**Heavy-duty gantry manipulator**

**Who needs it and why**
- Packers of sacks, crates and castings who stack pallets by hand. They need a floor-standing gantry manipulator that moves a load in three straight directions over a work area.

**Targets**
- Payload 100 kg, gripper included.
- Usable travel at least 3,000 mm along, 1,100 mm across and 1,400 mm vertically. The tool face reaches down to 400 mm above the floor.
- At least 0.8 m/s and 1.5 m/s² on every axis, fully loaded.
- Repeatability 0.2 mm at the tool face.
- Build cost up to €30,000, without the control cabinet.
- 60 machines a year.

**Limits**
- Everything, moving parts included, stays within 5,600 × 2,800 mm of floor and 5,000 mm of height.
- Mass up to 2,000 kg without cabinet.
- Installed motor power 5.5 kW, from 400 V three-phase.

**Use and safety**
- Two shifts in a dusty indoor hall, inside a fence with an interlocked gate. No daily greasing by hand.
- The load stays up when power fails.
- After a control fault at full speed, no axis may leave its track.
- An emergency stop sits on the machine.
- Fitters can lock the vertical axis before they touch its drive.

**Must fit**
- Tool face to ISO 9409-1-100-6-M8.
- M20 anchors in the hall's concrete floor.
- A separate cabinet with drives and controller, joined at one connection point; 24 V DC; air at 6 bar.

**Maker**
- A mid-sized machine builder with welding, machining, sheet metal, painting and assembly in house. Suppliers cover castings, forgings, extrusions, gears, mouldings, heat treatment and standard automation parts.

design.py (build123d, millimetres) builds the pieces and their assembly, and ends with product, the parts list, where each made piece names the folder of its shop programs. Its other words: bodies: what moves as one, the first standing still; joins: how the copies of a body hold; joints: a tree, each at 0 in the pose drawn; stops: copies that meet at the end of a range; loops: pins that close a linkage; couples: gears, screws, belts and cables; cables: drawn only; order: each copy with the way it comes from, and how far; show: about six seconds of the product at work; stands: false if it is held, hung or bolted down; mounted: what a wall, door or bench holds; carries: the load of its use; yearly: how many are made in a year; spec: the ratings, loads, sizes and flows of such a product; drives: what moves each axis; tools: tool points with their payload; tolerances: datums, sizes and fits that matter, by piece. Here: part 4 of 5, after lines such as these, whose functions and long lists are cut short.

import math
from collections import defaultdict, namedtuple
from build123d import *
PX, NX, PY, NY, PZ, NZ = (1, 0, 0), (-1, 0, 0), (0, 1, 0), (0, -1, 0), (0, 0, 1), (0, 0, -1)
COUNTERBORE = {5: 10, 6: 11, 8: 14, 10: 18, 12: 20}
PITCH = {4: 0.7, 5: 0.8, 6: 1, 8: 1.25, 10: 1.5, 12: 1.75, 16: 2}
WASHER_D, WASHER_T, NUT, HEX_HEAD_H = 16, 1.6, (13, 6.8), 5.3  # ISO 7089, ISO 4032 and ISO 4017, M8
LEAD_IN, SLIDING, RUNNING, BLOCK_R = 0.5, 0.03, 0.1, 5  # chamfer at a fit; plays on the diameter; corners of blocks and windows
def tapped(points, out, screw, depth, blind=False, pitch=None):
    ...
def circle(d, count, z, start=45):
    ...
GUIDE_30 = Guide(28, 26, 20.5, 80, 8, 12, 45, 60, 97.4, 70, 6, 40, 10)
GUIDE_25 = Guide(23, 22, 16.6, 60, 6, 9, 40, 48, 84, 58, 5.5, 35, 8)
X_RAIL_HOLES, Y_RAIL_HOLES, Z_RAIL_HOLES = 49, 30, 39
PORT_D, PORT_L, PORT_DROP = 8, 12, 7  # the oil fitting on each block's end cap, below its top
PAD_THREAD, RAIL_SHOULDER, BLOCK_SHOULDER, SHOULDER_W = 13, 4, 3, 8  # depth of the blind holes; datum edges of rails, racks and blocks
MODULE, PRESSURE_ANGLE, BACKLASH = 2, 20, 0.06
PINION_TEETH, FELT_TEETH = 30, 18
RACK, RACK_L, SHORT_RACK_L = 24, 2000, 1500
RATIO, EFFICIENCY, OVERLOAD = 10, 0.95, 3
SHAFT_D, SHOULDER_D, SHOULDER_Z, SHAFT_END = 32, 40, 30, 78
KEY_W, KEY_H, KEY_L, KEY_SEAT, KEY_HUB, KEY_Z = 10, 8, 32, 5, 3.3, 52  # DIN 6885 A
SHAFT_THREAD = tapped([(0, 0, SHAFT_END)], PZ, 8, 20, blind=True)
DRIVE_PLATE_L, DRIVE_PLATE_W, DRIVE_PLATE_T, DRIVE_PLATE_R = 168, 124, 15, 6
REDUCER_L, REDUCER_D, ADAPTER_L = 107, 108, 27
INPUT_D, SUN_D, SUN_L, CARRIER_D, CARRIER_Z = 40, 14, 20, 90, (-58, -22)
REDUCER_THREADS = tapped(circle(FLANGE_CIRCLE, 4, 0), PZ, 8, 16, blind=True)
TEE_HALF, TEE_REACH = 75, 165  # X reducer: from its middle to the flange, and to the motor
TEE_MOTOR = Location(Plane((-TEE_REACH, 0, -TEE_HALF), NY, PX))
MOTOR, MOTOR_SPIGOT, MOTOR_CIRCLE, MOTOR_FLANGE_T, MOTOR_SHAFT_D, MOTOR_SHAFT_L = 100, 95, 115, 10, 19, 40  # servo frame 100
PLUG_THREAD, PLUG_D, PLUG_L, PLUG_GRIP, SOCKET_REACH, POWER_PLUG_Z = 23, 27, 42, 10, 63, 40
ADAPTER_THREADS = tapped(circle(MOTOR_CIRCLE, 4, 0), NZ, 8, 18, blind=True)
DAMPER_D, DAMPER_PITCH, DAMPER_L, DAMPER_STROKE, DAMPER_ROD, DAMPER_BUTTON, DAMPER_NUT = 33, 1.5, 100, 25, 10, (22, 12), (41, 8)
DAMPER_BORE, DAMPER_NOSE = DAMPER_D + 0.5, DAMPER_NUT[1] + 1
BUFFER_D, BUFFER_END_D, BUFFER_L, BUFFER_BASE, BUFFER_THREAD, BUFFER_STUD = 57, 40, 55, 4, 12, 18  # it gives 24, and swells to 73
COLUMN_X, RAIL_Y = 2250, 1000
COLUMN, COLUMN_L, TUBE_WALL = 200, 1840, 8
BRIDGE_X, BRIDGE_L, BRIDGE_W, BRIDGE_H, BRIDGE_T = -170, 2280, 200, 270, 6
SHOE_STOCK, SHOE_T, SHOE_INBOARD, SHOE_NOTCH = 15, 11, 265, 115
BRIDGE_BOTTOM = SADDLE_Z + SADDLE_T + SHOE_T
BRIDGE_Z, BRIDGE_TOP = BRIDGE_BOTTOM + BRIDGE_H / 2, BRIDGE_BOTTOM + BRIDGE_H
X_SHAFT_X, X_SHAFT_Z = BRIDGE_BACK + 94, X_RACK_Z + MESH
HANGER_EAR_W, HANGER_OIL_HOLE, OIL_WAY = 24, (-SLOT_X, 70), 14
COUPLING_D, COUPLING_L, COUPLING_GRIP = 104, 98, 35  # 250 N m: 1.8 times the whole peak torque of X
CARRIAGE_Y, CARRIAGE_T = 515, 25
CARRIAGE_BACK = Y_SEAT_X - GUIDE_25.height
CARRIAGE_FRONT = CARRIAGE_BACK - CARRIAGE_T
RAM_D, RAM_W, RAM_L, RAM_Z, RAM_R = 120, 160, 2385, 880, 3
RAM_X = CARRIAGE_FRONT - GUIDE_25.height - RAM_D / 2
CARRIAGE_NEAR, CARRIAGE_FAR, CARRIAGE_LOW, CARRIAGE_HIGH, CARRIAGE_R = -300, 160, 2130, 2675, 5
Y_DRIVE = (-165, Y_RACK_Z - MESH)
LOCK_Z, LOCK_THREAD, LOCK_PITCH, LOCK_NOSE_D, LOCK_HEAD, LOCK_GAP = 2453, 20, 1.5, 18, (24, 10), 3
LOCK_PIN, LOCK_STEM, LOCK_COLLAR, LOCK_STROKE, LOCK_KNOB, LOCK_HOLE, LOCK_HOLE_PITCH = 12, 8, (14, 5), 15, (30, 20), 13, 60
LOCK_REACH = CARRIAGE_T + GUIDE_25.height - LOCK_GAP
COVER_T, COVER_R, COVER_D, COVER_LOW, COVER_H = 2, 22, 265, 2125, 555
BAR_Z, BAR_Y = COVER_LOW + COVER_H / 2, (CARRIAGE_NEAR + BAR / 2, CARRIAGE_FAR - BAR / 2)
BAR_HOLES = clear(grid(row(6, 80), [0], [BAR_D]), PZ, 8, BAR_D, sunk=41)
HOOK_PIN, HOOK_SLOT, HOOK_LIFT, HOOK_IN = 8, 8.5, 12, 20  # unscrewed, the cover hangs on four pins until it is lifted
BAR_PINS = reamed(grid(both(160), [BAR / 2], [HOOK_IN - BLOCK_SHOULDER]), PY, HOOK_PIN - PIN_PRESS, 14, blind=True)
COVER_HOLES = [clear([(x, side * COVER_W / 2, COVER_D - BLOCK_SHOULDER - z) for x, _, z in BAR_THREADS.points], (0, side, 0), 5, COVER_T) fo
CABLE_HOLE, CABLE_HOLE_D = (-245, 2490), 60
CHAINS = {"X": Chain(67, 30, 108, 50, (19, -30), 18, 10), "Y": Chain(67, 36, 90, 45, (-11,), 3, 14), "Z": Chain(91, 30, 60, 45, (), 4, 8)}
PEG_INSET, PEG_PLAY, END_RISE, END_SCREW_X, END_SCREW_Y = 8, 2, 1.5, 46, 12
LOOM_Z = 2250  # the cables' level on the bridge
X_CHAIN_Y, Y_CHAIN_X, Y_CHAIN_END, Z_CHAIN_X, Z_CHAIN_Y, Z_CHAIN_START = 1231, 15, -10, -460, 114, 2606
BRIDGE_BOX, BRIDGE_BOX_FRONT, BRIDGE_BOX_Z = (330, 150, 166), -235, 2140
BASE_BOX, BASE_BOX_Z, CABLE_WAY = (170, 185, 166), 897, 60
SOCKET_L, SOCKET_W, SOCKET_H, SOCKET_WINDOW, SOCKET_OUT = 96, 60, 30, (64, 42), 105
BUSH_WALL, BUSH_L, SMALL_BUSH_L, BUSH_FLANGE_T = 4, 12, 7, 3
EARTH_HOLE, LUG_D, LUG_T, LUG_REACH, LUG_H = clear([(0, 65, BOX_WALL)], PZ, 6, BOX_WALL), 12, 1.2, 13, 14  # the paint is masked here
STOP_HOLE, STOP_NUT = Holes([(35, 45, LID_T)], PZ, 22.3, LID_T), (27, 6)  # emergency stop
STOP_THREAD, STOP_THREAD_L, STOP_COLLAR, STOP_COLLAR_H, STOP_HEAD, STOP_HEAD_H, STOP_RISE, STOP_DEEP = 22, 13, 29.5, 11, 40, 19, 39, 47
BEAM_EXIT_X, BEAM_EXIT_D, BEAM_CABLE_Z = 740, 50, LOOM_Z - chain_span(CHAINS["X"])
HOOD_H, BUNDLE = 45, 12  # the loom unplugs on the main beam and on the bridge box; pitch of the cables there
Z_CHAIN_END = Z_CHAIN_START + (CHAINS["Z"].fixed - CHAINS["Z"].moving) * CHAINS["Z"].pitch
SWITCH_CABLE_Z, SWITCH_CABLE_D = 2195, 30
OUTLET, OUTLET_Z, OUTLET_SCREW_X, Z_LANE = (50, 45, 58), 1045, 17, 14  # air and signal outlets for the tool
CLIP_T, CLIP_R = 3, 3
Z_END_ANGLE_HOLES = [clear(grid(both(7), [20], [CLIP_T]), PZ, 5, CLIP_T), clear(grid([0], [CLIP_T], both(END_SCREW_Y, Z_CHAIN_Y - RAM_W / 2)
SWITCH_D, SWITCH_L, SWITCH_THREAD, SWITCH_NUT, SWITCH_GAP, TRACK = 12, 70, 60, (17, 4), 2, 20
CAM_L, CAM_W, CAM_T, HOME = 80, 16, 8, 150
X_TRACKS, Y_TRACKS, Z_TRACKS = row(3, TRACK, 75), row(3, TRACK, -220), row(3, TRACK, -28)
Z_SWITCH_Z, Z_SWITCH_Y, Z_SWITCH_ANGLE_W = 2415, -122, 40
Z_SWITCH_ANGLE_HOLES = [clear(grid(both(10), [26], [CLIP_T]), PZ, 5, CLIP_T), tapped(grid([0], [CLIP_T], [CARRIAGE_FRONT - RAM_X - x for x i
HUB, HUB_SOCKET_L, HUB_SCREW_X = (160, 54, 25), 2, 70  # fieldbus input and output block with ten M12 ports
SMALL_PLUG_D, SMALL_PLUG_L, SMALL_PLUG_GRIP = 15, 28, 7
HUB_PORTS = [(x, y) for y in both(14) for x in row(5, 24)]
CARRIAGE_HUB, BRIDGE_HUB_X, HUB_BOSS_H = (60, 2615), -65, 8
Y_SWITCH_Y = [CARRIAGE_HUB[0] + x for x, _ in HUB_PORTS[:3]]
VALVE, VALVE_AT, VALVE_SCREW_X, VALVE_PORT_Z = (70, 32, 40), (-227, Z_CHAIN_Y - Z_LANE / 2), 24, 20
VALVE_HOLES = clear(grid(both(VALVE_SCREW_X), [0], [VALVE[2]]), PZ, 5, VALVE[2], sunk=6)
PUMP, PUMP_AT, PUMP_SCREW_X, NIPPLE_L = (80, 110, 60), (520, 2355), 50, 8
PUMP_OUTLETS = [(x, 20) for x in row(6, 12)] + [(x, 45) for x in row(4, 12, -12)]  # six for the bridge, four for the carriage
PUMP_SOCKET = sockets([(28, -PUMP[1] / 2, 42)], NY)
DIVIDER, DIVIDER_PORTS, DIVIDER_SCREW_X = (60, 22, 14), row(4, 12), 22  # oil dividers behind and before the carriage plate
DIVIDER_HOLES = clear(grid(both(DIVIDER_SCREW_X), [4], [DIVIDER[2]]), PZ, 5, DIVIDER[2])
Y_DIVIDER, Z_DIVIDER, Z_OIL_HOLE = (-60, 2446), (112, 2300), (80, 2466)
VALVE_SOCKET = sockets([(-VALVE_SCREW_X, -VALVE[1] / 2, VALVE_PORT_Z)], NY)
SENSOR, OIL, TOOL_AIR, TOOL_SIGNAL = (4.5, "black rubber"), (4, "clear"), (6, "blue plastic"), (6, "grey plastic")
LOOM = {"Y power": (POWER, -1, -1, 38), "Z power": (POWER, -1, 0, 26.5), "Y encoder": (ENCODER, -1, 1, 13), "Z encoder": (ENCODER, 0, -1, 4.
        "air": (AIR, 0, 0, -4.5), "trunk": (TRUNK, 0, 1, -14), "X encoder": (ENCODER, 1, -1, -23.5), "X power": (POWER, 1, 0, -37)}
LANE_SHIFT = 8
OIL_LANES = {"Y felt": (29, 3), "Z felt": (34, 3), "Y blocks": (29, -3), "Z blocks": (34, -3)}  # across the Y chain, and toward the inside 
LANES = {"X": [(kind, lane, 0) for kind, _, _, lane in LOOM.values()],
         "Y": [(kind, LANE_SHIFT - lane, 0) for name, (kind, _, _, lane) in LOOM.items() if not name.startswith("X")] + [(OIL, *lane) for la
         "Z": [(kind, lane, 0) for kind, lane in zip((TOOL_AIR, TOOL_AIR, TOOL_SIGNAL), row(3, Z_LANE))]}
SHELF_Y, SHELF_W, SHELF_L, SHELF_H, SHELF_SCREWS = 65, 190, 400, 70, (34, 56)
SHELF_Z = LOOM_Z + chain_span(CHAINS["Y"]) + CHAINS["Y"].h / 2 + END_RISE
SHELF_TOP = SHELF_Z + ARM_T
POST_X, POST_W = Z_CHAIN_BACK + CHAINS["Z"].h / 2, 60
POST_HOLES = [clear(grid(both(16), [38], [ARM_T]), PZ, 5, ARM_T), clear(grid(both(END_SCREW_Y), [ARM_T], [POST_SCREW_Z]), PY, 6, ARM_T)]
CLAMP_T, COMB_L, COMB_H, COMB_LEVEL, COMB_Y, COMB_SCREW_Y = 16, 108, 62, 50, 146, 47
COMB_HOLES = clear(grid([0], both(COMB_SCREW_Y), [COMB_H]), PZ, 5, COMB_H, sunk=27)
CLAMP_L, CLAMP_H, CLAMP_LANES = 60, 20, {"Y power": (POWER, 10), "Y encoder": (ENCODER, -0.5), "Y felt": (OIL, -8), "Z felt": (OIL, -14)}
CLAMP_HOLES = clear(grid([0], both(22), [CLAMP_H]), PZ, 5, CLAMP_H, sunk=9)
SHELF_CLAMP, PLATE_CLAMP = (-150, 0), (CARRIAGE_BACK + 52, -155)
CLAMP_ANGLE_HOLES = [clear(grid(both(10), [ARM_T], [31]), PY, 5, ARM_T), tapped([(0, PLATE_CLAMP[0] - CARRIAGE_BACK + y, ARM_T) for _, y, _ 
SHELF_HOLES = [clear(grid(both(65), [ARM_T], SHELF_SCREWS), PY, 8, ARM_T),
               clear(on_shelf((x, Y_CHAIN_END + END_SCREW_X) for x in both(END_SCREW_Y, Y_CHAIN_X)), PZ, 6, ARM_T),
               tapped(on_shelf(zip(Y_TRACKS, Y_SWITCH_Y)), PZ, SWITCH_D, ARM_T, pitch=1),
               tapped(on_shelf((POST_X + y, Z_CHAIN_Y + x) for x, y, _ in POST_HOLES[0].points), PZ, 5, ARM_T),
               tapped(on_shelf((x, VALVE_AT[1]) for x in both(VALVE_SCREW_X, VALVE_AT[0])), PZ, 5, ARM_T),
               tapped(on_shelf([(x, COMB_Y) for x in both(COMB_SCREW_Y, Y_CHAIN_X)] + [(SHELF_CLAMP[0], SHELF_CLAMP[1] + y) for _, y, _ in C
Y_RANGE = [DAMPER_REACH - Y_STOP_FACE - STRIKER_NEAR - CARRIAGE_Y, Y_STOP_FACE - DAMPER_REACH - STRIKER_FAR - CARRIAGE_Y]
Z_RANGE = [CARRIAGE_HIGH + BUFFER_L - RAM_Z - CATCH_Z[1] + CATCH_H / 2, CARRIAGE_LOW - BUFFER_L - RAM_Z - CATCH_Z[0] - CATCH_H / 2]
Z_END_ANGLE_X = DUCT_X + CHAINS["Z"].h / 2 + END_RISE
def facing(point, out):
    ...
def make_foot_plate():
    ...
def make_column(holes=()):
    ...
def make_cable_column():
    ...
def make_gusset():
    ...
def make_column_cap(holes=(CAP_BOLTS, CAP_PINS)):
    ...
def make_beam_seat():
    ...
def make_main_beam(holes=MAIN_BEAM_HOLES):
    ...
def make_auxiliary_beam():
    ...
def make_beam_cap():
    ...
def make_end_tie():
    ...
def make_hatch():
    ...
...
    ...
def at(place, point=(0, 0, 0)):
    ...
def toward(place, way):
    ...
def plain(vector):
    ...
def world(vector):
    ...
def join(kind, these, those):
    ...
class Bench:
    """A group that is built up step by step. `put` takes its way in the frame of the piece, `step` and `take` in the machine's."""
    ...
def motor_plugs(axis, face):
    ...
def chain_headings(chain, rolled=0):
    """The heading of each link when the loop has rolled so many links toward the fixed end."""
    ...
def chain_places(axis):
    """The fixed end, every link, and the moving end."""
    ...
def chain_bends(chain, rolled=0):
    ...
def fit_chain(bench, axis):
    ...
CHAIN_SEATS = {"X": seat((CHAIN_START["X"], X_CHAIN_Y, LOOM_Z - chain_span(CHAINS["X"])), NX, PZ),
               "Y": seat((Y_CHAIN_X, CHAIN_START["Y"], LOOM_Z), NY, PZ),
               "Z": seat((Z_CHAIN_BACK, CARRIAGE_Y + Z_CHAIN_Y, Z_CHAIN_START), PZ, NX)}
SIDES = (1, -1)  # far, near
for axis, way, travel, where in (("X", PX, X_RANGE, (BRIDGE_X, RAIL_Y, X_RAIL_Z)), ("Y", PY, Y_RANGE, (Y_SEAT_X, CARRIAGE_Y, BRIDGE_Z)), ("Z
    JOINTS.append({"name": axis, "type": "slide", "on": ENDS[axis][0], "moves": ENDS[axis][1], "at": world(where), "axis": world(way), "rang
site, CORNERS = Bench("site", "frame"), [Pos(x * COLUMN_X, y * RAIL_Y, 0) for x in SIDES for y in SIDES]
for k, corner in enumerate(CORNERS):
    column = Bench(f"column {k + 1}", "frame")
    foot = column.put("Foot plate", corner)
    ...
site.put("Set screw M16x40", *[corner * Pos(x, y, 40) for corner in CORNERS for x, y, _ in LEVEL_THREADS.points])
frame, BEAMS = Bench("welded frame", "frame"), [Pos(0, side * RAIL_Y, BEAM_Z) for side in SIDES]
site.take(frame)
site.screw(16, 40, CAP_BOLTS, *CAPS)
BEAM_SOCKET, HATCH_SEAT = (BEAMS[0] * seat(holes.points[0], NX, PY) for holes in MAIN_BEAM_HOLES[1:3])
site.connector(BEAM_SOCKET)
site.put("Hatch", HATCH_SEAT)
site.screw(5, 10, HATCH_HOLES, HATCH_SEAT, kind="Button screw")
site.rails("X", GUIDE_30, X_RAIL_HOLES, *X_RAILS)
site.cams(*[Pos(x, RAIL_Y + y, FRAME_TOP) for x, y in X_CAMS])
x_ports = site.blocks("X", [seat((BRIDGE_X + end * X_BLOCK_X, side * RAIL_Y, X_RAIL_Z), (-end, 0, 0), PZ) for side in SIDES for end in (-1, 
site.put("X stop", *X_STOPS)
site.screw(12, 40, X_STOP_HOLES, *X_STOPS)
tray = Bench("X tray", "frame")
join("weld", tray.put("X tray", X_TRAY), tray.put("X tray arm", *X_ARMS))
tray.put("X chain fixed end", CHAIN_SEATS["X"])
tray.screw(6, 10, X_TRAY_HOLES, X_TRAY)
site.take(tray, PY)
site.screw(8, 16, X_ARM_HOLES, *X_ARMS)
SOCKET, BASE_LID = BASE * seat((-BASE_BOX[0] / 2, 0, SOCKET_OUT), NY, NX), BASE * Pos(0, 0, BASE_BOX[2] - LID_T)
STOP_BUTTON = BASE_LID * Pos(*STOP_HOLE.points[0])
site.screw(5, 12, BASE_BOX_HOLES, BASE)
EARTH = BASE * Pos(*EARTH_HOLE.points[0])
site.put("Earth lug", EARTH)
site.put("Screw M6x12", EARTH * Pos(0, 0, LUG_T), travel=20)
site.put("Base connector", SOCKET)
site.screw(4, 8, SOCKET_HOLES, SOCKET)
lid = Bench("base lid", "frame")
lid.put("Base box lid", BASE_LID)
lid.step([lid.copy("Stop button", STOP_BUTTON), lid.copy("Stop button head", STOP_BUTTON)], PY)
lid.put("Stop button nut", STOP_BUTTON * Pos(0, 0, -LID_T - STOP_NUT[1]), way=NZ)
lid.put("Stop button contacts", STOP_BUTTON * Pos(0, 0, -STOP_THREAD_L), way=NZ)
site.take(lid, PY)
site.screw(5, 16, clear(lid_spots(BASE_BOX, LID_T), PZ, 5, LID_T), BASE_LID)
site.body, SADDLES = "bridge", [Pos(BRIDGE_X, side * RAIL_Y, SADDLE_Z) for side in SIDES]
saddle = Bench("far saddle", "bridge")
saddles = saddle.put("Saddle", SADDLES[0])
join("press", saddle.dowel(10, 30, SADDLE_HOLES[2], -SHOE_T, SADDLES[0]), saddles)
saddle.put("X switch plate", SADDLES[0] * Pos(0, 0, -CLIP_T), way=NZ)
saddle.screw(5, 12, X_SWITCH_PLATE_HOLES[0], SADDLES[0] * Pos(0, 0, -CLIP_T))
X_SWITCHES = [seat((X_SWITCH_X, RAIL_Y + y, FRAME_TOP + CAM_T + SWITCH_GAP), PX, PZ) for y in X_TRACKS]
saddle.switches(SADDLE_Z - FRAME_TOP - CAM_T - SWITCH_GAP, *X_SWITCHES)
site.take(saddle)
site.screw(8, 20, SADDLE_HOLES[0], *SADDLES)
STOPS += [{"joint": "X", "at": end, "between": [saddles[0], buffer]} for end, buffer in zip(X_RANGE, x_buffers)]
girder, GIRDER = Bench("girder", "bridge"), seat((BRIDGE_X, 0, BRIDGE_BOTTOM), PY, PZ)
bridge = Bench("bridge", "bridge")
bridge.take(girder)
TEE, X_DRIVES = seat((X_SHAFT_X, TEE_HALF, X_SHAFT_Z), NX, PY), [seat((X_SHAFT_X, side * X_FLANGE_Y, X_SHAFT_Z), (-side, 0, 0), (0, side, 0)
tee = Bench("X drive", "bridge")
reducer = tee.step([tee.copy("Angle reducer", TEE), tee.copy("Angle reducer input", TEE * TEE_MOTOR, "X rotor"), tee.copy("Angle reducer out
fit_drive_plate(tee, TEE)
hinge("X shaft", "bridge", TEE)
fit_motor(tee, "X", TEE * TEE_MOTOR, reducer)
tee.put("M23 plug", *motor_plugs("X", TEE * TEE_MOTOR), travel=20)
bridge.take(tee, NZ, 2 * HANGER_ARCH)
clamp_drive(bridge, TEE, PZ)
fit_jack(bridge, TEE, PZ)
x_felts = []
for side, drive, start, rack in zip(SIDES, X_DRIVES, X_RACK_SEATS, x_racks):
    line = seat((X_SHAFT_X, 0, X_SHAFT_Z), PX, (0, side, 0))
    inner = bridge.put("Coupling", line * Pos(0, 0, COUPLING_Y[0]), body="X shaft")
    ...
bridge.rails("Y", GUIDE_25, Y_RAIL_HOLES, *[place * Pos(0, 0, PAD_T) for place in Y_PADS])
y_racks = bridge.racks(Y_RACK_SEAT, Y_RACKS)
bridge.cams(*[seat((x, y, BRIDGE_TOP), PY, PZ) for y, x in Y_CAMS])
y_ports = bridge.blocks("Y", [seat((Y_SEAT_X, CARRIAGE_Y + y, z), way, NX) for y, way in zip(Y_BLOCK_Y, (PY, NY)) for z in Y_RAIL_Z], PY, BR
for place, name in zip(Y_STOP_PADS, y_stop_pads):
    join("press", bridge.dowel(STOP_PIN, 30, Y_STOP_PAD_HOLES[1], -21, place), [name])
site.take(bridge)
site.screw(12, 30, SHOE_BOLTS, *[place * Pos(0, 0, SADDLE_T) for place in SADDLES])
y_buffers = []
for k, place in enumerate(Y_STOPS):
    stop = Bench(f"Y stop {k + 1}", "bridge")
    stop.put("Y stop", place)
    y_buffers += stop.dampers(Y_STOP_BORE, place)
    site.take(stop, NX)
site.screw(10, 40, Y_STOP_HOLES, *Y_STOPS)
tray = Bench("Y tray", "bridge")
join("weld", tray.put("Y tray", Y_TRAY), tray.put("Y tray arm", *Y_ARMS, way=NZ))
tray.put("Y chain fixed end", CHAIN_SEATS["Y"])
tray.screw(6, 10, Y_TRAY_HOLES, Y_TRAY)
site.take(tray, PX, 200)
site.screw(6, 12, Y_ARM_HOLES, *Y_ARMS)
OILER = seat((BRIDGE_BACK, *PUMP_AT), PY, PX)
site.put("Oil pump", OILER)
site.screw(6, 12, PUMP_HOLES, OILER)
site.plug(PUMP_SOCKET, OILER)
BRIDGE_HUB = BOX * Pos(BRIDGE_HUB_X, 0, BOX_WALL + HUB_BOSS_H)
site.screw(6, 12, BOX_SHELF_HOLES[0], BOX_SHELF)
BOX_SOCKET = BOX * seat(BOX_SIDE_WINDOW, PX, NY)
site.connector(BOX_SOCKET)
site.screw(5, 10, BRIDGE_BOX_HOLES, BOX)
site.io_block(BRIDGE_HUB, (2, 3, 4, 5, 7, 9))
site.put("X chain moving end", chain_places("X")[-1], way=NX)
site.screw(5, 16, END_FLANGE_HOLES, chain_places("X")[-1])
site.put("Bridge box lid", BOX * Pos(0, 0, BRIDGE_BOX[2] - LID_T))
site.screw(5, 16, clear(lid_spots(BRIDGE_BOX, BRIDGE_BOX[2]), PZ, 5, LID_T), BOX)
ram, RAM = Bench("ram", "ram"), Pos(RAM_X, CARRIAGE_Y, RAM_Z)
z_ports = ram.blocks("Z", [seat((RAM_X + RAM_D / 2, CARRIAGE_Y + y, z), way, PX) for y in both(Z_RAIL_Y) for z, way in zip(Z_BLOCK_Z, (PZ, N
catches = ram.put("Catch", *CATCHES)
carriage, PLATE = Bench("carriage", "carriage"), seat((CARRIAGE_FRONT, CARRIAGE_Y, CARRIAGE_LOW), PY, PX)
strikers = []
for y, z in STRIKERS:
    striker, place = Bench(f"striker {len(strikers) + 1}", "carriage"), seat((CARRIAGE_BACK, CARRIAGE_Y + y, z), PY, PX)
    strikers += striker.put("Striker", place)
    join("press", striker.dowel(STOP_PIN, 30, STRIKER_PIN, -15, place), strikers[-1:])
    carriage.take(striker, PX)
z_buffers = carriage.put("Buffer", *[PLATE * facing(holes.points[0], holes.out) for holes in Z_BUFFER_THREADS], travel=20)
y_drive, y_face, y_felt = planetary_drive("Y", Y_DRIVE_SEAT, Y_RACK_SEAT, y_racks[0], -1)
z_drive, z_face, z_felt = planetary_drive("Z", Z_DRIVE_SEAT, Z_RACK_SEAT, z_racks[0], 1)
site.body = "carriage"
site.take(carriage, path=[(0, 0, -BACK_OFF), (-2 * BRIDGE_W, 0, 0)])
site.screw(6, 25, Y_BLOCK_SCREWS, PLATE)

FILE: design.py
LOCK = seat((CARRIAGE_BACK, CARRIAGE_Y, LOCK_Z), PY, PX)
lock = site.step([site.copy("Lock body", LOCK), site.copy("Lock pin", LOCK, "Z lock")], PX, LOCK_REACH + 5)
JOINTS.append({"name": "Z lock", "type": "slide", "on": "carriage", "moves": "Z lock", "at": world(at(LOCK)), "axis": world(NX), "range": [0, LOCK_STROKE], "holds_by": lock})
STOPS += [{"joint": "Z lock", "at": end, "between": lock[::-1]} for end in (0, LOCK_STROKE)]
DIVIDERS = [seat((CARRIAGE_BACK, CARRIAGE_Y + Y_DIVIDER[0], Y_DIVIDER[1]), PY, PX), seat((CARRIAGE_FRONT, CARRIAGE_Y + Z_DIVIDER[0], Z_DIVIDER[1]), PZ, NX)]
site.put("Oil divider", *DIVIDERS, travel=30)
site.screw(5, 25, DIVIDER_HOLES, *DIVIDERS)
site.put("M23 plug", *motor_plugs("Y", y_face), *motor_plugs("Z", z_face), travel=20)
STOPS += [{"joint": "Y", "at": end, "between": [striker, buffer]} for end, striker, buffer in zip(Y_RANGE, strikers, y_buffers)]
STOPS += [{"joint": "Z", "at": end, "between": [catch, buffer]} for end, catch, buffer in zip(Z_RANGE, catches[::-1], z_buffers[::-1])]
for y, side in zip(BAR_Y, (-1, 1)):
    bar, place = Bench(f"cover bar {side}", "carriage"), seat((CARRIAGE_FRONT - BLOCK_SHOULDER, CARRIAGE_Y + y, BAR_Z), (0, 0, side), NX)
    rib = bar.put("Cover bar", place)
    join("press", bar.dowel(HOOK_PIN, 20, BAR_PINS, -6, place), rib)
    site.take(bar, (0, side, 0))
    site.screw(8, 45, BAR_HOLES, place)
anchor, CHAIN_ANGLE = Bench("chain anchor", "ram"), seat((RAM_X + Z_END_ANGLE_X, CARRIAGE_Y + RAM_W / 2, Z_CHAIN_END - END_SCREW_X), PZ, PY)
anchor.put("Chain angle", CHAIN_ANGLE)
anchor.put("Z chain moving end", chain_places("Z")[-1], way=NZ)
anchor.screw(6, 10, Z_END_ANGLE_HOLES[1], CHAIN_ANGLE)
site.take(anchor, path=[(0, CLIP_T, 0), (-RAM_D, 0, 0)])
site.screw(5, 12, Z_END_ANGLE_HOLES[0], CHAIN_ANGLE, body="ram")

# Switches, valve and chains on the carriage, and last the cover
Z_SWITCH_ANGLE = seat((CARRIAGE_FRONT, CARRIAGE_Y + Z_SWITCH_Y, Z_SWITCH_Z), NZ, NX)
site.put("Z switch angle", Z_SWITCH_ANGLE, way=PY)
site.screw(5, 12, Z_SWITCH_ANGLE_HOLES[0], Z_SWITCH_ANGLE)
Z_SWITCHES = [seat((RAM_X + x, CARRIAGE_Y - RAM_W / 2 - CAM_T - SWITCH_GAP, Z_SWITCH_Z), PZ, NY) for x in Z_TRACKS]
site.switches(CLIP_T - Z_SWITCH_Y - RAM_W / 2 - CAM_T - SWITCH_GAP, *Z_SWITCHES)
SHELF = seat((CARRIAGE_BACK, CARRIAGE_Y + SHELF_Y, SHELF_Z), NY, PZ)
site.put("Chain shelf", SHELF)
site.screw(8, 20, SHELF_HOLES[0], SHELF)
site.put("Y chain moving end", chain_places("Y")[-1], way=PX, travel=SHELF_W)
site.screw(6, 12, SHELF_HOLES[1], SHELF)
Y_SWITCHES = [seat((x, CARRIAGE_Y + y, BRIDGE_TOP + CAM_T + SWITCH_GAP), PX, PZ) for x, y in zip(Y_TRACKS, Y_SWITCH_Y)]
site.switches(SHELF_TOP - BRIDGE_TOP - CAM_T - SWITCH_GAP, *Y_SWITCHES)
HUB_SEAT = seat((CARRIAGE_BACK, CARRIAGE_Y + CARRIAGE_HUB[0], CARRIAGE_HUB[1]), PY, PX)
site.io_block(HUB_SEAT, (0, 1, 2, 3, 4, 5, 6, 7, 9))
VALVE_SEAT, POST = Pos(VALVE_AT[0], CARRIAGE_Y + VALVE_AT[1], SHELF_TOP), seat((POST_X, CARRIAGE_Y + Z_CHAIN_Y, SHELF_TOP), NY, PZ)
site.put("Valve", VALVE_SEAT)
site.screw(5, 40, VALVE_HOLES, VALVE_SEAT)
site.plug(VALVE_SOCKET, VALVE_SEAT)
site.put("Chain post", POST)
site.screw(5, 10, POST_HOLES[0], POST)
site.put("Z chain fixed end", CHAIN_SEATS["Z"])
site.screw(6, 12, POST_HOLES[1], POST)
COMB = seat((Y_CHAIN_X, CARRIAGE_Y + COMB_Y, SHELF_TOP), NY, PZ)
site.put("Cable comb", COMB)
site.screw(5, 40, COMB_HOLES, COMB)
CLAMPS = [seat((x, CARRIAGE_Y + y, SHELF_TOP), way, PZ) for (x, y), way in ((SHELF_CLAMP, PX), (PLATE_CLAMP, PY))]
holder, CLAMP_ANGLE = Bench("clamp on its angle", "carriage"), seat((CARRIAGE_BACK, CARRIAGE_Y + PLATE_CLAMP[1], SHELF_Z), NY, PZ)
holder.put("Clamp angle", CLAMP_ANGLE)
for bench, place in zip((site, holder), CLAMPS):
    bench.put("Cable clamp", place, travel=10)
    bench.screw(5, 16, CLAMP_HOLES, place)
site.take(holder, PX, 40)
site.screw(5, 16, CLAMP_ANGLE_HOLES[0], CLAMP_ANGLE)
for axis in CHAINS:
    fit_chain(site, axis)
cover, COVER = Bench("cover", "carriage"), seat((CARRIAGE_FRONT - COVER_D, CARRIAGE_Y + (CARRIAGE_NEAR + CARRIAGE_FAR) / 2, BAR_Z), NZ, PX)
join("weld", cover.put("Cover", COVER), cover.put("Cover lid", *[seat(at(COVER) + (0, 0, z), NY, PZ) for z in (-COVER_H / 2, COVER_H / 2 - COVER_T)], way=PY, travel=COVER_D))  # TIG, dressed
site.take(cover, path=[(0, 0, HOOK_LIFT), (-COVER_D - 10, 0, 0)])
for holes in COVER_HOLES:
    site.screw(5, 10, holes, COVER, kind="Button screw")

# ---------------------------------------------------------------- Cables and hoses


def run(body, d, *corners):
    """Points along straight lengths that are joined by bends of CABLE_BEND diameters."""
    corners = [Vector(corner) for corner in corners]
    legs = [b - a for a, b in zip(corners, corners[1:])]
    ways = [leg.normalized() for leg in legs]
    cuts = [0, *[CABLE_BEND * d * math.tan(math.radians(a.get_angle(b) / 2)) for a, b in zip(ways, ways[1:])], 0]
    room = [min(1, (leg.length - 1) / (a + b)) if a + b else 1 for leg, a, b in zip(legs, cuts, cuts[1:])]
    points = [(corners[0], ways[0])]
    for k in range(1, len(legs)):
        cut = cuts[k] * min(room[k - 1], room[k])
        points += [(corners[k] - ways[k - 1] * cut, ways[k - 1]), (corners[k] + ways[k] * cut, ways[k])]
    return [[body, world(point), world(way)] for point, way in [*points, (corners[-1], ways[-1])]]


def in_chain(axis, lane, inward=0):
    _, *links, _ = chain_places(axis)
    return [[f"{axis} link {k + 1}", world(at(link, (CHAINS[axis].pitch / 2, lane, inward))), world(toward(link, PX))] for k, link in enumerate(links)]


def chain_mouths(axis, lane, inward=0):
    first, *_, last = chain_places(axis)
    return at(first, (-END_SCREW_X, lane, inward)), at(last, (END_SCREW_X, lane, inward))


def cable(d, finish, *runs):
    CABLES.append({"d": d, "finish": finish, "through": [point for part in runs for point in part]})


def carried(d, *corners):
    """A run on the carriage, with y counted from the ram's middle; a Vector is a place as it stands."""
    return run("carriage", d, *[c if isinstance(c, Vector) else (c[0], CARRIAGE_Y + c[1], c[2]) for c in corners])


def in_frame(d, across, level):
    """From the base connector up the column and along the main beam, to the connector there. The cables lie three by three."""
    a, b = across * BUNDLE, level * BUNDLE
    out, y, end = RAIL_Y + COLUMN / 2 + SOCKET_OUT + a, RAIL_Y + b, at(BEAM_SOCKET, (-b, -a, 0))
    return run("frame", d, (COLUMN_X + BASE_BOX[0] / 2, out, BASE_BOX_Z + b), (COLUMN_X - a, out, BASE_BOX_Z + b), (COLUMN_X - a, y, BASE_BOX_Z + b),
               (COLUMN_X - a, y, end.Z), (end.X, y, end.Z), end)


def to_bridge(d, across, level, lane):
    """From the hood on the main beam through the X chain."""
    start, (enter, _) = at(BEAM_SOCKET, (-level * BUNDLE, -across * BUNDLE, SOCKET_H + HOOD_H)), chain_mouths("X", lane)
    out = start.Y + 55 + level * BUNDLE
    return run("frame", d, start, (start.X, out, start.Z), (BEAM_EXIT_X - 85, out, start.Z), (BEAM_EXIT_X - 270, enter.Y, start.Z), (enter.X + 90, enter.Y, enter.Z), enter) + in_chain("X", lane)


def box_pins(name):
    """A cable's place in the bridge box's connector: inside, and on the hood."""
    column, level = divmod(["pump", *LOOM].index(name), 3)
    return [at(BOX_SOCKET, ((column - 1) * BUNDLE, (1 - level) * BUNDLE, z)) for z in (0, SOCKET_H + HOOD_H)]


def into_tray(name, x):
    """From that hood down to a lane of the Y tray."""
    start = box_pins(name)[1]
    return [start, start - (0, 30, 0), (x, start.Y - 130, start.Z), (x, start.Y - 230, LOOM_Z)]


def port(place, k):
    return at(place, (*HUB_PORTS[k], HUB[2] + HUB_SOCKET_L + SMALL_PLUG_L))


def tip(place, length=0):
    return at(place, (0, 0, length))


def plug_tail(socket, place):
    return tip(place * facing(socket.points[0], socket.out), SMALL_PLUG_L)


def through_clamp(clamp, name):
    """Two points, before and behind a clamp, on the line of a cable's hole."""
    lane = CLAMP_LANES[name][1]
    return [at(CLAMPS[clamp], (side * (CLAMP_RUN + lane / 2), lane, CLAMP_H / 2)) for side in (1, -1)]


def to_plate(name, x):
    """From the comb through both clamps."""
    first, second = through_clamp(0, name), through_clamp(1, name)
    return [Vector(x, first[0].Y, first[0].Z), first[1], second[0]]


def to_carriage(d, lane, inward, *corners):
    """Through the Y chain, up round the shelf's edge, and back through the comb."""
    leave, level = chain_mouths("Y", lane, inward)[1], COMB_RUN + inward
    return in_chain("Y", lane, inward) + carried(d, leave, (leave.X, RISER_Y + inward, leave.Z), (leave.X, RISER_Y + inward, level), (leave.X, COMB_Y - 30, level), *corners)


CABLE_BEND, RISER_Y, CLAMP_RUN = 4.5, 205, 40
hole_y, hole_z = CABLE_HOLE
y_power, y_encoder, z_power, z_encoder = (tip(plug, PLUG_L) for plug in motor_plugs("Y", y_face) + motor_plugs("Z", z_face))
valve_in, trunk_in = tip(VALVE_SEAT, VALVE[2] + NIPPLE_L), port(HUB_SEAT, 9)
COMB_RUN, LOW_RUN, CROSS_Y = SHELF_TOP + COMB_LEVEL, SHELF_TOP + CLAMP_H / 2, 70


def to_y_motor(name, x, y, plug):
    corners = to_plate(name, x)
    return [*corners, (corners[-1].X, y, LOW_RUN), (plug.X, y, LOW_RUN), (plug.X, Y_DRIVE[0], plug.Z + 70), plug]


ON_CARRIAGE = {  # the corners that follow the comb
    "Y power": lambda x: to_y_motor("Y power", x, hole_y + 7, y_power),
    "Y encoder": lambda x: to_y_motor("Y encoder", x, hole_y - 8, y_encoder),
    "Z power": lambda x: [(x, 10, COMB_RUN + 10), (z_power.X, 10, z_power.Z), z_power],
    "Z encoder": lambda x: [(z_encoder.X, 10, z_encoder.Z), z_encoder],
    "air": lambda x: [(x, CROSS_Y, valve_in.Z + 40), (POST_X - 60, CROSS_Y, valve_in.Z + 40), valve_in + (0, 0, 40), valve_in],
    "trunk": lambda x: [(x, CROSS_Y, trunk_in.Z), (POST_X - 60, CROSS_Y, trunk_in.Z), trunk_in + (50, 0, 0), trunk_in]}

# Each cable of the loom is three lengths: in the frame, through the X chain, and on from the bridge box
for name, ((d, finish), across, level, lane) in LOOM.items():
    leave, pin, x = chain_mouths("X", lane)[1], box_pins(name)[0], Y_CHAIN_X + LANE_SHIFT - lane
    cable(d, finish, in_frame(d, across, level))
    if name == "trunk":  # it is looped through the bridge's input block
        enter, out = port(BRIDGE_HUB, 5), port(BRIDGE_HUB, 9)
        cable(d, finish, to_bridge(d, across, level, lane), run("bridge", d, leave, (enter.X, leave.Y, LOOM_Z), enter))
        cable(d, finish, run("bridge", d, out, (out.X, out.Y, pin.Z), (pin.X, out.Y, pin.Z), pin))
    else:
        cable(d, finish, to_bridge(d, across, level, lane), run("bridge", d, leave, (pin.X - 125, leave.Y, LOOM_Z), (pin.X - 65, leave.Y, pin.Z), (pin.X, leave.Y, pin.Z), pin))
    if name in ON_CARRIAGE:
        cable(d, finish, run("bridge", d, *into_tray(name, x), chain_mouths("Y", x - Y_CHAIN_X)[0]), to_carriage(d, x - Y_CHAIN_X, 0, *ON_CARRIAGE[name](x)))
    else:  # over the tray's edge and down to the X motor
        end, y = tip(motor_plugs("X", TEE * TEE_MOTOR)[name == "X encoder"], PLUG_L), 420 + 70 * (name == "X encoder")
        cable(d, finish, run("bridge", d, *into_tray(name, x), (x, y + 100, LOOM_Z), (x, y, LOOM_Z + 45), (end.X, y - 90, LOOM_Z + 45), end + (0, 100, 0), end))

stop_contacts, stop_pins = tip(STOP_BUTTON, -STOP_DEEP), at(SOCKET, (-24, 0, 0))
cable(6, "yellow plastic", run("frame", 6, stop_pins, stop_pins + (-30, 0, 0), stop_contacts + (50, -40, 0), stop_contacts + (0, -40, 0), stop_contacts))
earth_pin, lug = at(SOCKET, (-24, -12, 0)), at(EARTH, (-LUG_REACH, 0, LUG_H))
cable(4.5, "green plastic", run("frame", 4.5, earth_pin, earth_pin + (-20, 0, 0), earth_pin + (-35, -25, 15), lug + (0, 30, 0), lug))

d, finish = SENSOR
for k, switch in enumerate(X_SWITCHES):
    tail, end, z = tip(switch, SWITCH_L), port(BRIDGE_HUB, 2 + k), SWITCH_CABLE_Z + 6 * (1 - k)
    over = LOOM_Z - 10 - 6 * k
    cable(d, finish, run("bridge", d, tail, (tail.X, tail.Y, z), (tail.X, end.Y, z), (tail.X - 26 - 3 * k, end.Y, z), (tail.X - 54 - 3 * k, end.Y, over), (end.X, end.Y, over), end))
start, pin, end = port(BRIDGE_HUB, 7), box_pins("pump")[0], plug_tail(PUMP_SOCKET, OILER)
cable(d, finish, run("bridge", d, start, (start.X, start.Y, pin.Z), (start.X, pin.Y + 24, pin.Z), pin + (0, 24, 0), pin))
cable(d, finish, run("bridge", d, *into_tray("pump", end.X), (end.X, end.Y, LOOM_Z), end))
for k, switch in enumerate(Y_SWITCHES):
    tail, end = tip(switch, SWITCH_L), port(HUB_SEAT, k)
    cable(d, finish, carried(d, tail, Vector(tail.X, tail.Y, end.Z), end))
for k, switch in enumerate(Z_SWITCHES[::-1]):
    tail, end, y, z, x = tip(switch, SWITCH_L), port(HUB_SEAT, 5 + k), hole_y + 7 * (1 - k), hole_z - 16, CARRIAGE_BACK + 12 + 7 * k
    cable(d, finish, carried(d, tail, (tail.X, y, tail.Z), (CARRIAGE_FRONT - 70, y, tail.Z), (CARRIAGE_FRONT - 25, y, z), (x, y, z), (x, -55, z), (x, -55, z + 50),
                             (x + 64, -55, end.Z - 45), (x + 64, -55, end.Z), Vector(x + 64, end.Y, end.Z), end))
start, end = port(HUB_SEAT, 3), plug_tail(VALVE_SOCKET, VALVE_SEAT)
cable(d, finish, carried(d, start, Vector(end.X, start.Y, start.Z), Vector(end.X, start.Y, start.Z - 35), end + (0, -24, 35), end + (0, -24, 0), end))

for (d, finish), lane, _ in LANES["Z"]:
    enter, leave = chain_mouths("Z", lane)
    foot, start = Vector(enter.X, enter.Y, SHELF_TOP + VALVE_PORT_Z), port(HUB_SEAT, 4)
    corners = [start, Vector(foot.X - 56, start.Y, start.Z), foot - (56, 0, 0)] if lane > 0 else [Vector(VALVE_AT[0] + VALVE[0] / 2 + NIPPLE_L, foot.Y, foot.Z)]
    cable(d, finish, carried(d, *corners, foot, enter), in_chain("Z", lane), run("ram", d, leave, (leave.X, leave.Y, OUTLET_Z + OUTLET[1] / 2 + (SMALL_PLUG_L if lane > 0 else NIPPLE_L))))

d, finish = OIL
OIL_BEND, UNDER_GIRDER, UNDER_SHELF = CABLE_BEND * d, BRIDGE_BOTTOM - 6, SHELF_Z - 6
outlets = [at(OILER, (x, -PUMP[1] / 2 - NIPPLE_L, z)) for x, z in PUMP_OUTLETS]
for side, start, felt in zip(SIDES, (outlets[5], outlets[0]), x_felts):
    end, z = tip(felt), X_SHAFT_Z + HANGER_OIL_HOLE[1]
    y = end.Y - side * 70
    cable(d, finish, run("bridge", d, start, (start.X, start.Y, z), (start.X, y, z), (end.X, y, z), (end.X, y, end.Z), end))
for k, end in zip((3, 4, 2, 1), x_ports):
    start, x, y = outlets[k], end.X + math.copysign(OIL_BEND, BRIDGE_X - end.X), math.copysign(RAIL_Y - SHOE_INBOARD, end.Y)
    cable(d, finish, run("bridge", d, start, (start.X, start.Y, UNDER_GIRDER), (x, start.Y, UNDER_GIRDER), (x, 0.9 * y, UNDER_GIRDER), (x, y, end.Z), (x, end.Y, end.Z), end))

y_end, z_end = tip(y_felt), tip(z_felt)
y_inlet, z_inlet = (tip(divider, DIVIDER[2] + NIPPLE_L) for divider in DIVIDERS)
for start, (name, (lane, inward)) in zip(outlets[6:], OIL_LANES.items()):
    (enter, leave), z = chain_mouths("Y", lane, inward), LOOM_Z + 22 + inward
    x, y, drop = enter.X, hole_y - 17, y_end.X - OIL_BEND
    if name == "Y felt":
        corners = to_plate(name, x)
        rest = to_carriage(d, lane, inward, *corners, (corners[-1].X, y, LOW_RUN), (drop, y, LOW_RUN), (drop, y, y_end.Z + 76), y_end + (-OIL_BEND, 0, 76), y_end + (-OIL_BEND, 0, 0), y_end)
    elif name == "Z felt":
        corners = to_plate(name, x)[:2]
        rest = to_carriage(d, lane, inward, *corners, Vector(corners[-1].X, z_end.Y, z_end.Z), z_end)
    else:  # under the shelf to a divider
        y, back = COMB_Y - 46 + lane, CARRIAGE_BACK + (62 if name == "Y blocks" else 40)
        corners = ([(back, -20, UNDER_SHELF), Vector(back, y_inlet.Y, y_inlet.Z), y_inlet] if name == "Y blocks" else
                   [(back, *Z_OIL_HOLE), (z_inlet.X, *Z_OIL_HOLE), z_inlet + (-22, 0, 110), z_inlet + (-22, 0, 0), z_inlet])
        rest = in_chain("Y", lane, inward) + carried(d, leave, leave + (0, 25, 0), (x, y - 30, UNDER_SHELF), (x, y, UNDER_SHELF), (back, y, UNDER_SHELF), *corners)
    cable(d, finish, run("bridge", d, start, (start.X, start.Y, z), (x - 22, start.Y, z), (x - 22, 260, z), (x, 160, z), (x, 40, enter.Z), enter), rest)
for divider, ports, order in zip(DIVIDERS, (y_ports, z_ports), ((1, 0, 2, 3), (2, 0, 1, 3))):
    for x, k in zip(DIVIDER_PORTS, order):
        start, way = at(divider, (x, -DIVIDER[1] / 2 - NIPPLE_L, PORT_DROP)), toward(divider, NY)
        cable(d, finish, carried(d, start, start + way * (ports[k] - start).dot(way), ports[k]))



def pose(**rolled):
    values = {}
    for axis, links in rolled.items():
        chain, way = CHAINS[axis], toward(CHAIN_SEATS[axis], PX)
        reach = [sum(chain.pitch * math.cos(math.radians(h)) for h in chain_headings(chain, u)) for u in (0, links)]
        values[axis] = round((reach[1] - reach[0]) * sum(way), 3)
        values.update({f"{axis} link {k + 1}": round(b - a, 3) for k, (a, b) in enumerate(zip(chain_bends(chain), chain_bends(chain, links)))})
    return values


def move(seconds, **spans):
    frames = 12 * max(abs(b - a) for a, b in spans.values())
    clock = [seconds * math.acos(1 - 2 * k / frames) / math.pi for k in range(frames + 1)]
    return [{"move": pose(**{axis: a + (b - a) * k / frames for axis, (a, b) in spans.items()}), "seconds": round(clock[k] - clock[k - 1], 4), "steady": True} for k in range(1, frames + 1)]


SHOW = move(0.7, Z=(0, 2)) + move(1.4, Z=(2, -3)) + move(2.6, X=(0, 11), Y=(0, -8)) + move(1.4, Z=(-3, 2)) + move(0.7, Z=(2, 0))


def copies(name, piece):
    return [SITE * place * piece for place in PLACES[name]]


if __name__ == "__main__":
    assembly = Compound(children=[
        *copies("Foot plate", make_foot_plate()),  # Foot plate
        *copies("Cable column", make_cable_column()),  # Cable column
        *copies("Column cap", make_column_cap()),  # Column cap
        *copies("Gusset", make_gusset()),  # Gusset
        *copies("Column", make_column()),  # Column
        *copies("Main beam", make_main_beam()),  # Main beam
        *copies("End tie", make_end_tie()),  # End tie
        *copies("Auxiliary beam", make_auxiliary_beam()),  # Auxiliary beam
        *copies("Beam cap", make_beam_cap()),  # Beam cap
        *copies("Beam seat", make_beam_seat()),  # Beam seat
        *copies("X rail pad", make_x_rail_pad()),  # X rail pad
        *copies("X rack bar", make_x_rack_bar()),  # X rack bar
        *copies("X stop pad", make_x_stop_pad()),  # X stop pad
        *copies("Riser grip", make_riser_grip()),  # Riser grip
        *copies("Connector hood", make_connector_hood()),  # Connector hood
        *copies("Hatch", make_hatch()),  # Hatch
        *copies("Cable bush", make_cable_bush(CABLE_WAY, BUSH_L)),  # Cable bush
        *copies("X rail", make_rail(GUIDE_30, X_RAIL_HOLES)),  # X rail
        *copies("Rail cap", make_rail_cap()),  # Rail cap
        *copies("Rack", make_rack()),  # Rack
        *copies("Switch cam", make_switch_cam()),  # Switch cam
        *copies("X guide block", make_guide_block(GUIDE_30)),  # X guide block
        *copies("X stop", make_x_stop()),  # X stop
        *copies("Shock absorber", make_shock_absorber()),  # Shock absorber
        *copies("Shock absorber rod", make_shock_absorber_rod()),  # Shock absorber rod
        *copies("Shock absorber nut", make_ring_nut(DAMPER_D, *DAMPER_NUT)),  # Shock absorber nut
        *copies("Buffer", make_buffer()),  # Buffer
        *copies("X tray", make_x_tray()),  # X tray
        *copies("X tray arm", make_x_tray_arm()),  # X tray arm
        *copies("X chain fixed end", make_chain_fixed_end(CHAINS["X"])),  # X chain fixed end
        *copies("Base box", make_base_box()),  # Base box
        *copies("Earth lug", make_earth_lug()),  # Earth lug
        *copies("Base connector", make_base_connector()),  # Base connector
        *copies("Base box lid", make_lid(BASE_BOX, [STOP_HOLE])),  # Base box lid
        *copies("Stop button", make_stop_button()),  # Stop button
        *copies("Stop button head", make_stop_head()),  # Stop button head
        *copies("Stop button nut", make_ring_nut(STOP_THREAD, *STOP_NUT)),  # Stop button nut
        *copies("Stop button contacts", make_stop_contacts()),  # Stop button contacts
        *copies("Saddle", make_saddle()),  # Saddle
        *copies("X switch plate", make_x_switch_plate()),  # X switch plate
        *copies("Switch", make_switch()),  # Switch
        *copies("Switch nut", make_ring_nut(SWITCH_D, *SWITCH_NUT)),  # Switch nut
        *copies("Bridge bottom", make_bridge_bottom()),  # Bridge bottom
        *copies("Bridge front", make_bridge_front()),  # Bridge front
        *copies("Diaphragm", make_diaphragm()),  # Diaphragm
        *copies("Bridge top", make_bridge_top()),  # Bridge top
        *copies("Bridge far end", make_bridge_far_end()),  # Bridge far end
        *copies("Bridge near end", make_bridge_near_end()),  # Bridge near end
        *copies("Bridge back", make_bridge_back()),  # Bridge back
        *copies("Far shoe", make_far_shoe()),  # Far shoe
        *copies("Near shoe", make_near_shoe()),  # Near shoe
        *copies("Drive hanger", make_drive_hanger()),  # Drive hanger
        *copies("Far hanger", make_far_hanger()),  # Far hanger
        *copies("Hanger gusset", make_hanger_gusset()),  # Hanger gusset
        *copies("Hanger cheek", make_hanger_cheek()),  # Hanger cheek
        *copies("Y rail pad", make_y_rail_pad()),  # Y rail pad
        *copies("Y stop pad", make_y_stop_pad()),  # Y stop pad
        *copies("Y rack pad", make_y_rack_pad()),  # Y rack pad
        *copies("Angle reducer", make_tee_case()),  # Angle reducer
        *copies("Angle reducer input", make_reducer_input(TEE_REACH - (CARRIER_D + SUN_L) / 2 - RUNNING)),  # Angle reducer input
        *copies("Angle reducer output", make_tee_output()),  # Angle reducer output
        *copies("Drive plate", make_drive_plate()),  # Drive plate
        *copies("X motor", make_motor_housing("X")),  # X motor
        *copies("X motor stator", make_motor_stator("X")),  # X motor stator
        *copies("X motor rotor", make_motor_rotor("X")),  # X motor rotor
        *copies("X motor encoder", make_motor_encoder()),  # X motor encoder
        *copies("M23 plug", make_motor_plug()),  # M23 plug
        *copies("Washer M8", make_washer()),  # Washer M8
        *copies("Jack block", make_jack_block()),  # Jack block
        *copies("Nut M8", make_ring_nut(8, *NUT)),  # Nut M8
        *copies("Coupling", make_coupling()),  # Coupling
        *copies("Cross shaft", make_cross_shaft()),  # Cross shaft
        *copies("Pinion shaft", make_pinion_shaft()),  # Pinion shaft
        *copies("Bearing inner ring", make_bearing_inner_ring()),  # Bearing inner ring
        *copies("Bearing outer ring", make_bearing_outer_ring()),  # Bearing outer ring
        *copies("Bearing spacer", make_bearing_spacer()),  # Bearing spacer
        *copies("Bearing housing", make_bearing_housing()),  # Bearing housing
        *copies("Bearing cover", make_bearing_cover()),  # Bearing cover
        *copies("Key", make_key()),  # Key
        *copies("Pinion", make_pinion()),  # Pinion
        *copies("Pinion cap", make_pinion_cap()),  # Pinion cap
        *copies("Felt axle", make_felt_axle()),  # Felt axle
        *copies("Felt pinion", make_felt_pinion()),  # Felt pinion
        *copies("Y rail", make_rail(GUIDE_25, Y_RAIL_HOLES)),  # Y rail
        *copies("Short rack", make_short_rack()),  # Short rack
        *copies("Y guide block", make_guide_block(GUIDE_25)),  # Y guide block
        *copies("Y stop", make_y_stop()),  # Y stop
        *copies("Y tray", make_y_tray()),  # Y tray
        *copies("Y tray arm", make_y_tray_arm()),  # Y tray arm
        *copies("Y chain fixed end", make_chain_fixed_end(CHAINS["Y"])),  # Y chain fixed end
        *copies("Oil pump", make_oil_pump()),  # Oil pump
        *copies("M12 plug", make_sensor_plug()),  # M12 plug
        *copies("Box shelf", make_box_shelf()),  # Box shelf
        *copies("Small cable bush", make_cable_bush(SWITCH_CABLE_D, SMALL_BUSH_L)),  # Small cable bush
        *copies("Bridge box", make_bridge_box()),  # Bridge box
        *copies("I/O block", make_io_block()),  # I/O block
        *copies("X chain moving end", make_chain_moving_end(CHAINS["X"], flange=True)),  # X chain moving end
        *copies("Bridge box lid", make_lid(BRIDGE_BOX)),  # Bridge box lid
        *copies("Ram", make_ram()),  # Ram
        *copies("Z rail", make_rail(GUIDE_25, Z_RAIL_HOLES)),  # Z rail
        *copies("Z guide block", make_guide_block(GUIDE_25)),  # Z guide block
        *copies("Catch", make_catch()),  # Catch
        *copies("Ram cap", make_ram_cap()),  # Ram cap
        *copies("Ram foot", make_ram_foot()),  # Ram foot
        *copies("Tool flange", make_tool_flange()),  # Tool flange
        *copies("Cable duct", make_cable_duct()),  # Cable duct
        *copies("Duct strap", make_duct_strap()),  # Duct strap
        *copies("Tool outlet", make_tool_outlet()),  # Tool outlet
        *copies("Carriage plate", make_carriage_plate()),  # Carriage plate
        *copies("Striker", make_striker()),  # Striker
        *copies("Reducer", make_reducer_case()),  # Reducer
        *copies("Reducer input", make_reducer_input(REDUCER_L + CARRIER_Z[0] - 1)),  # Reducer input
        *copies("Reducer output", make_reducer_output()),  # Reducer output
        *copies("Y motor", make_motor_housing("Y")),  # Y motor
        *copies("Y motor stator", make_motor_stator("Y")),  # Y motor stator
        *copies("Y motor rotor", make_motor_rotor("Y")),  # Y motor rotor
        *copies("Y motor encoder", make_motor_encoder()),  # Y motor encoder
        *copies("Z motor", make_motor_housing("Z")),  # Z motor
        *copies("Z motor stator", make_motor_stator("Z")),  # Z motor stator
        *copies("Z motor rotor", make_motor_rotor("Z")),  # Z motor rotor
        *copies("Z motor encoder", make_motor_encoder()),  # Z motor encoder
        *copies("Z motor brake", make_motor_brake()),  # Z motor brake
        *copies("Lock body", make_lock_body()),  # Lock body
        *copies("Lock pin", make_lock_pin()),  # Lock pin
        *copies("Oil divider", make_oil_divider()),  # Oil divider
        *copies("Chain angle", make_chain_angle()),  # Chain angle
        *copies("Z chain moving end", make_chain_moving_end(CHAINS["Z"])),  # Z chain moving end
        *copies("Z switch angle", make_z_switch_angle()),  # Z switch angle
        *copies("Chain shelf", make_chain_shelf()),  # Chain shelf
        *copies("Y chain moving end", make_chain_moving_end(CHAINS["Y"])),  # Y chain moving end
        *copies("Valve", make_valve()),  # Valve
        *copies("Chain post", make_chain_post()),  # Chain post
        *copies("Z chain fixed end", make_chain_fixed_end(CHAINS["Z"])),  # Z chain fixed end
        *copies("Clamp angle", make_clamp_angle()),  # Clamp angle
        *copies("Cable comb", make_cable_comb()),  # Cable comb
        *copies("Cable clamp", make_cable_clamp()),  # Cable clamp
        *copies("X cable grip", make_cable_grip("X")),  # X cable grip
        *copies("X chain link", make_chain_link(CHAINS["X"])),  # X chain link
        *copies("Y cable grip", make_cable_grip("Y")),  # Y cable grip
        *copies("Y chain link", make_chain_link(CHAINS["Y"])),  # Y chain link
        *copies("Z cable grip", make_cable_grip("Z")),  # Z cable grip
        *copies("Z chain link", make_chain_link(CHAINS["Z"])),  # Z chain link
        *copies("Cover bar", make_cover_bar()),  # Cover bar
        *copies("Cover", make_cover()),  # Cover
        *copies("Cover lid", make_cover_lid()),  # Cover lid
        *copies("Button screw M4x8", make_button_screw(4, 8)),  # Button screw M4x8
        *copies("Button screw M5x10", make_button_screw(5, 10)),  # Button screw M5x10
        *copies("Dowel 6x35", make_dowel(6, 35)),  # Dowel 6x35
        *copies("Dowel 8x20", make_dowel(8, 20)),  # Dowel 8x20
        *copies("Dowel 10x30", make_dowel(10, 30)),  # Dowel 10x30
        *copies("Dowel 12x40", make_dowel(12, 40)),  # Dowel 12x40
        *copies("Hex screw M8x30", make_hex_screw(8, 30)),  # Hex screw M8x30
        *copies("Screw M4x8", make_cap_screw(4, 8)),  # Screw M4x8
        *copies("Screw M5x10", make_cap_screw(5, 10)),  # Screw M5x10
        *copies("Screw M5x12", make_cap_screw(5, 12)),  # Screw M5x12
        *copies("Screw M5x16", make_cap_screw(5, 16)),  # Screw M5x16
        *copies("Screw M5x25", make_cap_screw(5, 25)),  # Screw M5x25
        *copies("Screw M5x40", make_cap_screw(5, 40)),  # Screw M5x40
        *copies("Screw M5x50", make_cap_screw(5, 50)),  # Screw M5x50
        *copies("Screw M6x10", make_cap_screw(6, 10)),  # Screw M6x10
        *copies("Screw M6x12", make_cap_screw(6, 12)),  # Screw M6x12
        *copies("Screw M6x20", make_cap_screw(6, 20)),  # Screw M6x20
        *copies("Screw M6x25", make_cap_screw(6, 25)),  # Screw M6x25
        *copies("Screw M6x30", make_cap_screw(6, 30)),  # Screw M6x30
        *copies("Screw M8x16", make_cap_screw(8, 16)),  # Screw M8x16
        *copies("Screw M8x20", make_cap_screw(8, 20)),  # Screw M8x20
        *copies("Screw M8x25", make_cap_screw(8, 25)),  # Screw M8x25
        *copies("Screw M8x30", make_cap_screw(8, 30)),  # Screw M8x30
        *copies("Screw M8x45", make_cap_screw(8, 45)),  # Screw M8x45
        *copies("Screw M8x60", make_cap_screw(8, 60)),  # Screw M8x60
        *copies("Screw M10x40", make_cap_screw(10, 40)),  # Screw M10x40
        *copies("Screw M12x30", make_cap_screw(12, 30)),  # Screw M12x30
        *copies("Screw M12x40", make_cap_screw(12, 40)),  # Screw M12x40
        *copies("Screw M16x40", make_cap_screw(16, 40)),  # Screw M16x40
        *copies("Set screw M8x30", make_set_screw(8, 30)),  # Set screw M8x30
        *copies("Set screw M16x40", make_set_screw(16, 40)),  # Set screw M16x40
        *copies("Sunk screw M5x16", make_sunk_screw(5, 16)),  # Sunk screw M5x16
        *copies("Sunk screw M8x25", make_sunk_screw(8, 25)),  # Sunk screw M8x25
        *copies("Sunk screw M10x80", make_sunk_screw(10, 80)),  # Sunk screw M10x80
    ])

# ---------------------------------------------------------------- The product

MILD, SHEET, ALLOY = "mild steel S235", "steel DC01", "aluminium 6061-T6"
MADE = {  # material, finish: pieces
    (MILD, "white paint"): ["Foot plate", "Column", "Cable column", "Gusset", "Column cap", "Main beam", "Auxiliary beam", "Beam cap", "End tie", "X rail pad", "X rack bar", "X stop pad", "Hatch",
                            "Bridge near end", "Bridge far end", "Diaphragm", "Y rail pad", "Y rack pad", "Y stop pad", "X tray arm", "Y tray arm", "Box shelf"],
    ("structural steel S355", "white paint"): ["Bridge front", "Bridge back", "Bridge bottom", "Bridge top", "Far shoe", "Near shoe", "Drive hanger", "Far hanger", "Hanger gusset", "Hanger cheek"],
    (SHEET, "white paint"): ["X tray", "Y tray", "Cover", "Cover lid"],
    (MILD, "black paint"): ["Beam seat"],  # masked, and painted after the frame that it is welded to
    (MILD, "blackened steel"): ["X stop", "Y stop", "Catch", "Striker", "Saddle", "Drive plate", "Jack block", "Bearing cover", "Bearing spacer", "Pinion cap", "Cross shaft"],
    (MILD, "zinc steel"): ["Switch cam", "X switch plate", "Z switch angle", "Chain shelf", "Chain post", "Chain angle", "Clamp angle", "Duct strap"],
    ("steel C45", "ground steel"): ["Pinion shaft"],
    (ALLOY, "aluminium"): ["Bearing housing", "Cover bar", "Ram cap", "Ram foot"],
    (ALLOY, "black anodised"): ["Carriage plate", "Tool flange"],
    ("aluminium 6063-T6", "aluminium"): ["Ram"],
    ("aluminium 6063-T6", "black anodised"): ["Cable duct"]}
STANDARDS = {"Screw": "ISO4762", "Sunk screw": "ISO10642", "Button screw": "ISO7380", "Hex screw": "ISO4017", "Set screw": "ISO4026", "Dowel": "ISO2338", "Washer": "ISO7089", "Nut": "ISO4032"}


def thread(d, start, end, male=False, pitch=None):
    return {"male": male, "d": d, "pitch": pitch or PITCH[d], "from": plain(start), "to": plain(end)}


def threads(*sets):
    return [thread(h.d, point, Vector(point) - Vector(h.out) * h.depth, pitch=h.pitch) for h in sets for point in h.points]


def socket_thread(z):
    return thread(PLUG_THREAD, (0, -SOCKET_REACH, z), (0, PLUG_GRIP + 2 - SOCKET_REACH, z), True, 1)


def bought(name, material, finish, grams, threads=()):
    return {"bought": name, "material": material, "finish": finish, "grams": round(grams), **({"threads": list(threads)} if threads else {})}


PLANETARY, ANGLED = f"planetary reducer 115, {RATIO}:1, 5 arcmin, clamp hub 19, keyed shaft 32", f"right-angle planetary reducer 115, {RATIO}:1, 5 arcmin, clamp hub 19, two shafts 32"
BEARING, FELT = "ball bearing 6008-2RS, 40 x 68 x 15", "felt lubricating pinion, module 2, 18 teeth, left hand, on hollow axle M8"
STOP_BUTTON_NAME, SWITCH_NAME = "latching mushroom emergency stop, 22 mm, two NC contacts, 24 V 3 A", "inductive proximity switch M12 x 1, 4 mm, 24 V, with lock nut"
BASE_BOX_NAME, BRIDGE_BOX_NAME = ("aluminium enclosure {} x {} x {}, with cut-outs to order".format(*size) for size in (BASE_BOX, BRIDGE_BOX))
DAMPER = f"hydraulic shock absorber M{DAMPER_D} x {DAMPER_PITCH}, stroke {DAMPER_STROKE}, 215 J, self-compensating, with button and two lock nuts"
LOCK_NAME = f"index bolt M{LOCK_THREAD} x {LOCK_PITCH}, long nose, hardened pin {LOCK_PIN}, stroke {LOCK_STROKE}, with rest position"
CONNECTOR = "modular connector, 400 V 40 A, with signal, stop and air modules: bulkhead housing, and hood with locking levers and gland"
BOUGHT = {
    "Reducer": bought(PLANETARY, "steel", "aluminium", 3900, threads(REDUCER_THREADS, tapped(circle(MOTOR_CIRCLE, 4, -REDUCER_L), NZ, 8, ADAPTER_THREADS.depth))),
    "Reducer input": bought(PLANETARY, "steel", "steel", 350),
    "Reducer output": bought(PLANETARY, "steel", "steel", 2300, threads(SHAFT_THREAD)),
    "Angle reducer": bought(ANGLED, "aluminium", "aluminium", 6800, threads(REDUCER_THREADS, tapped([at(TEE_MOTOR, point) for point in ADAPTER_THREADS.points], NX, 8, ADAPTER_THREADS.depth))),
    "Angle reducer input": bought(ANGLED, "steel", "steel", 900),
    "Angle reducer output": bought(ANGLED, "steel", "steel", 4200),
    "Rack": bought(f"helical rack, module {MODULE}, right hand, {RACK} x {RACK} x {RACK_L}, induction-hardened, teeth ground, quality 6", "steel C45", "ground steel", 8100),
    "Short rack": bought(f"helical rack, module {MODULE}, right hand, {RACK} x {RACK} x {SHORT_RACK_L}, induction-hardened, teeth ground, quality 6", "steel C45", "ground steel", 6100),
    "Pinion": bought(f"helical pinion, module {MODULE}, {PINION_TEETH} teeth, left hand, keyed bore {SHAFT_D}, case-hardened, teeth ground, quality 6", "case-hardening steel 16MnCr5", "ground steel", 630),
    "Rail cap": bought(f"cap for the screw holes of a profile rail 30, {COUNTERBORE[GUIDE_30.screw]} mm", "POM", "black plastic", 1),
    "Coupling": bought(f"diaphragm coupling {COUPLING_D} x {COUPLING_L}, clamp hubs {SHAFT_D}, 250 N m", "aluminium", "aluminium", 1900),
    "Bearing inner ring": bought(BEARING, "bearing steel", "ground steel", 60),
    "Bearing outer ring": bought(BEARING, "bearing steel", "ground steel", 130),
    "Key": bought(f"parallel key DIN6885 A {KEY_W} x {KEY_H} x {KEY_L}, steel C45", "steel C45", "steel", 19),
    "Felt axle": bought(FELT, "steel", "steel", 70, [thread(8, (0, 0, 0), (0, 0, DRIVE_PLATE_T), True)]),
    "Felt pinion": bought(FELT, "felt", "grey felt", 10),
    "Buffer": bought(f"profile damper of polyester elastomer, {BUFFER_D} x {BUFFER_L}, stroke 24, 300 J, stud M{BUFFER_THREAD}", "rubber", "black rubber", 160,
                     [thread(BUFFER_THREAD, (0, 0, 0), (0, 0, -BUFFER_STUD), True)]),
    "Shock absorber": bought(DAMPER, "steel", "blackened steel", 450, [thread(DAMPER_D, (0, 0, DAMPER_NOSE - DAMPER_L), (0, 0, DAMPER_NOSE), True, DAMPER_PITCH)]),
    "Shock absorber rod": bought(DAMPER, "steel", "ground steel", 70),
    "Shock absorber nut": bought(DAMPER, "steel", "blackened steel", 38, [thread(DAMPER_D, (0, 0, 0), (0, 0, DAMPER_NUT[1]), pitch=DAMPER_PITCH)]),
    "Lock body": bought(LOCK_NAME, "steel", "blackened steel", 95, [thread(LOCK_THREAD, (0, 0, 0), (0, 0, -CARRIAGE_T), True, LOCK_PITCH)]),
    "Lock pin": bought(LOCK_NAME, "steel", "blackened steel", 110),
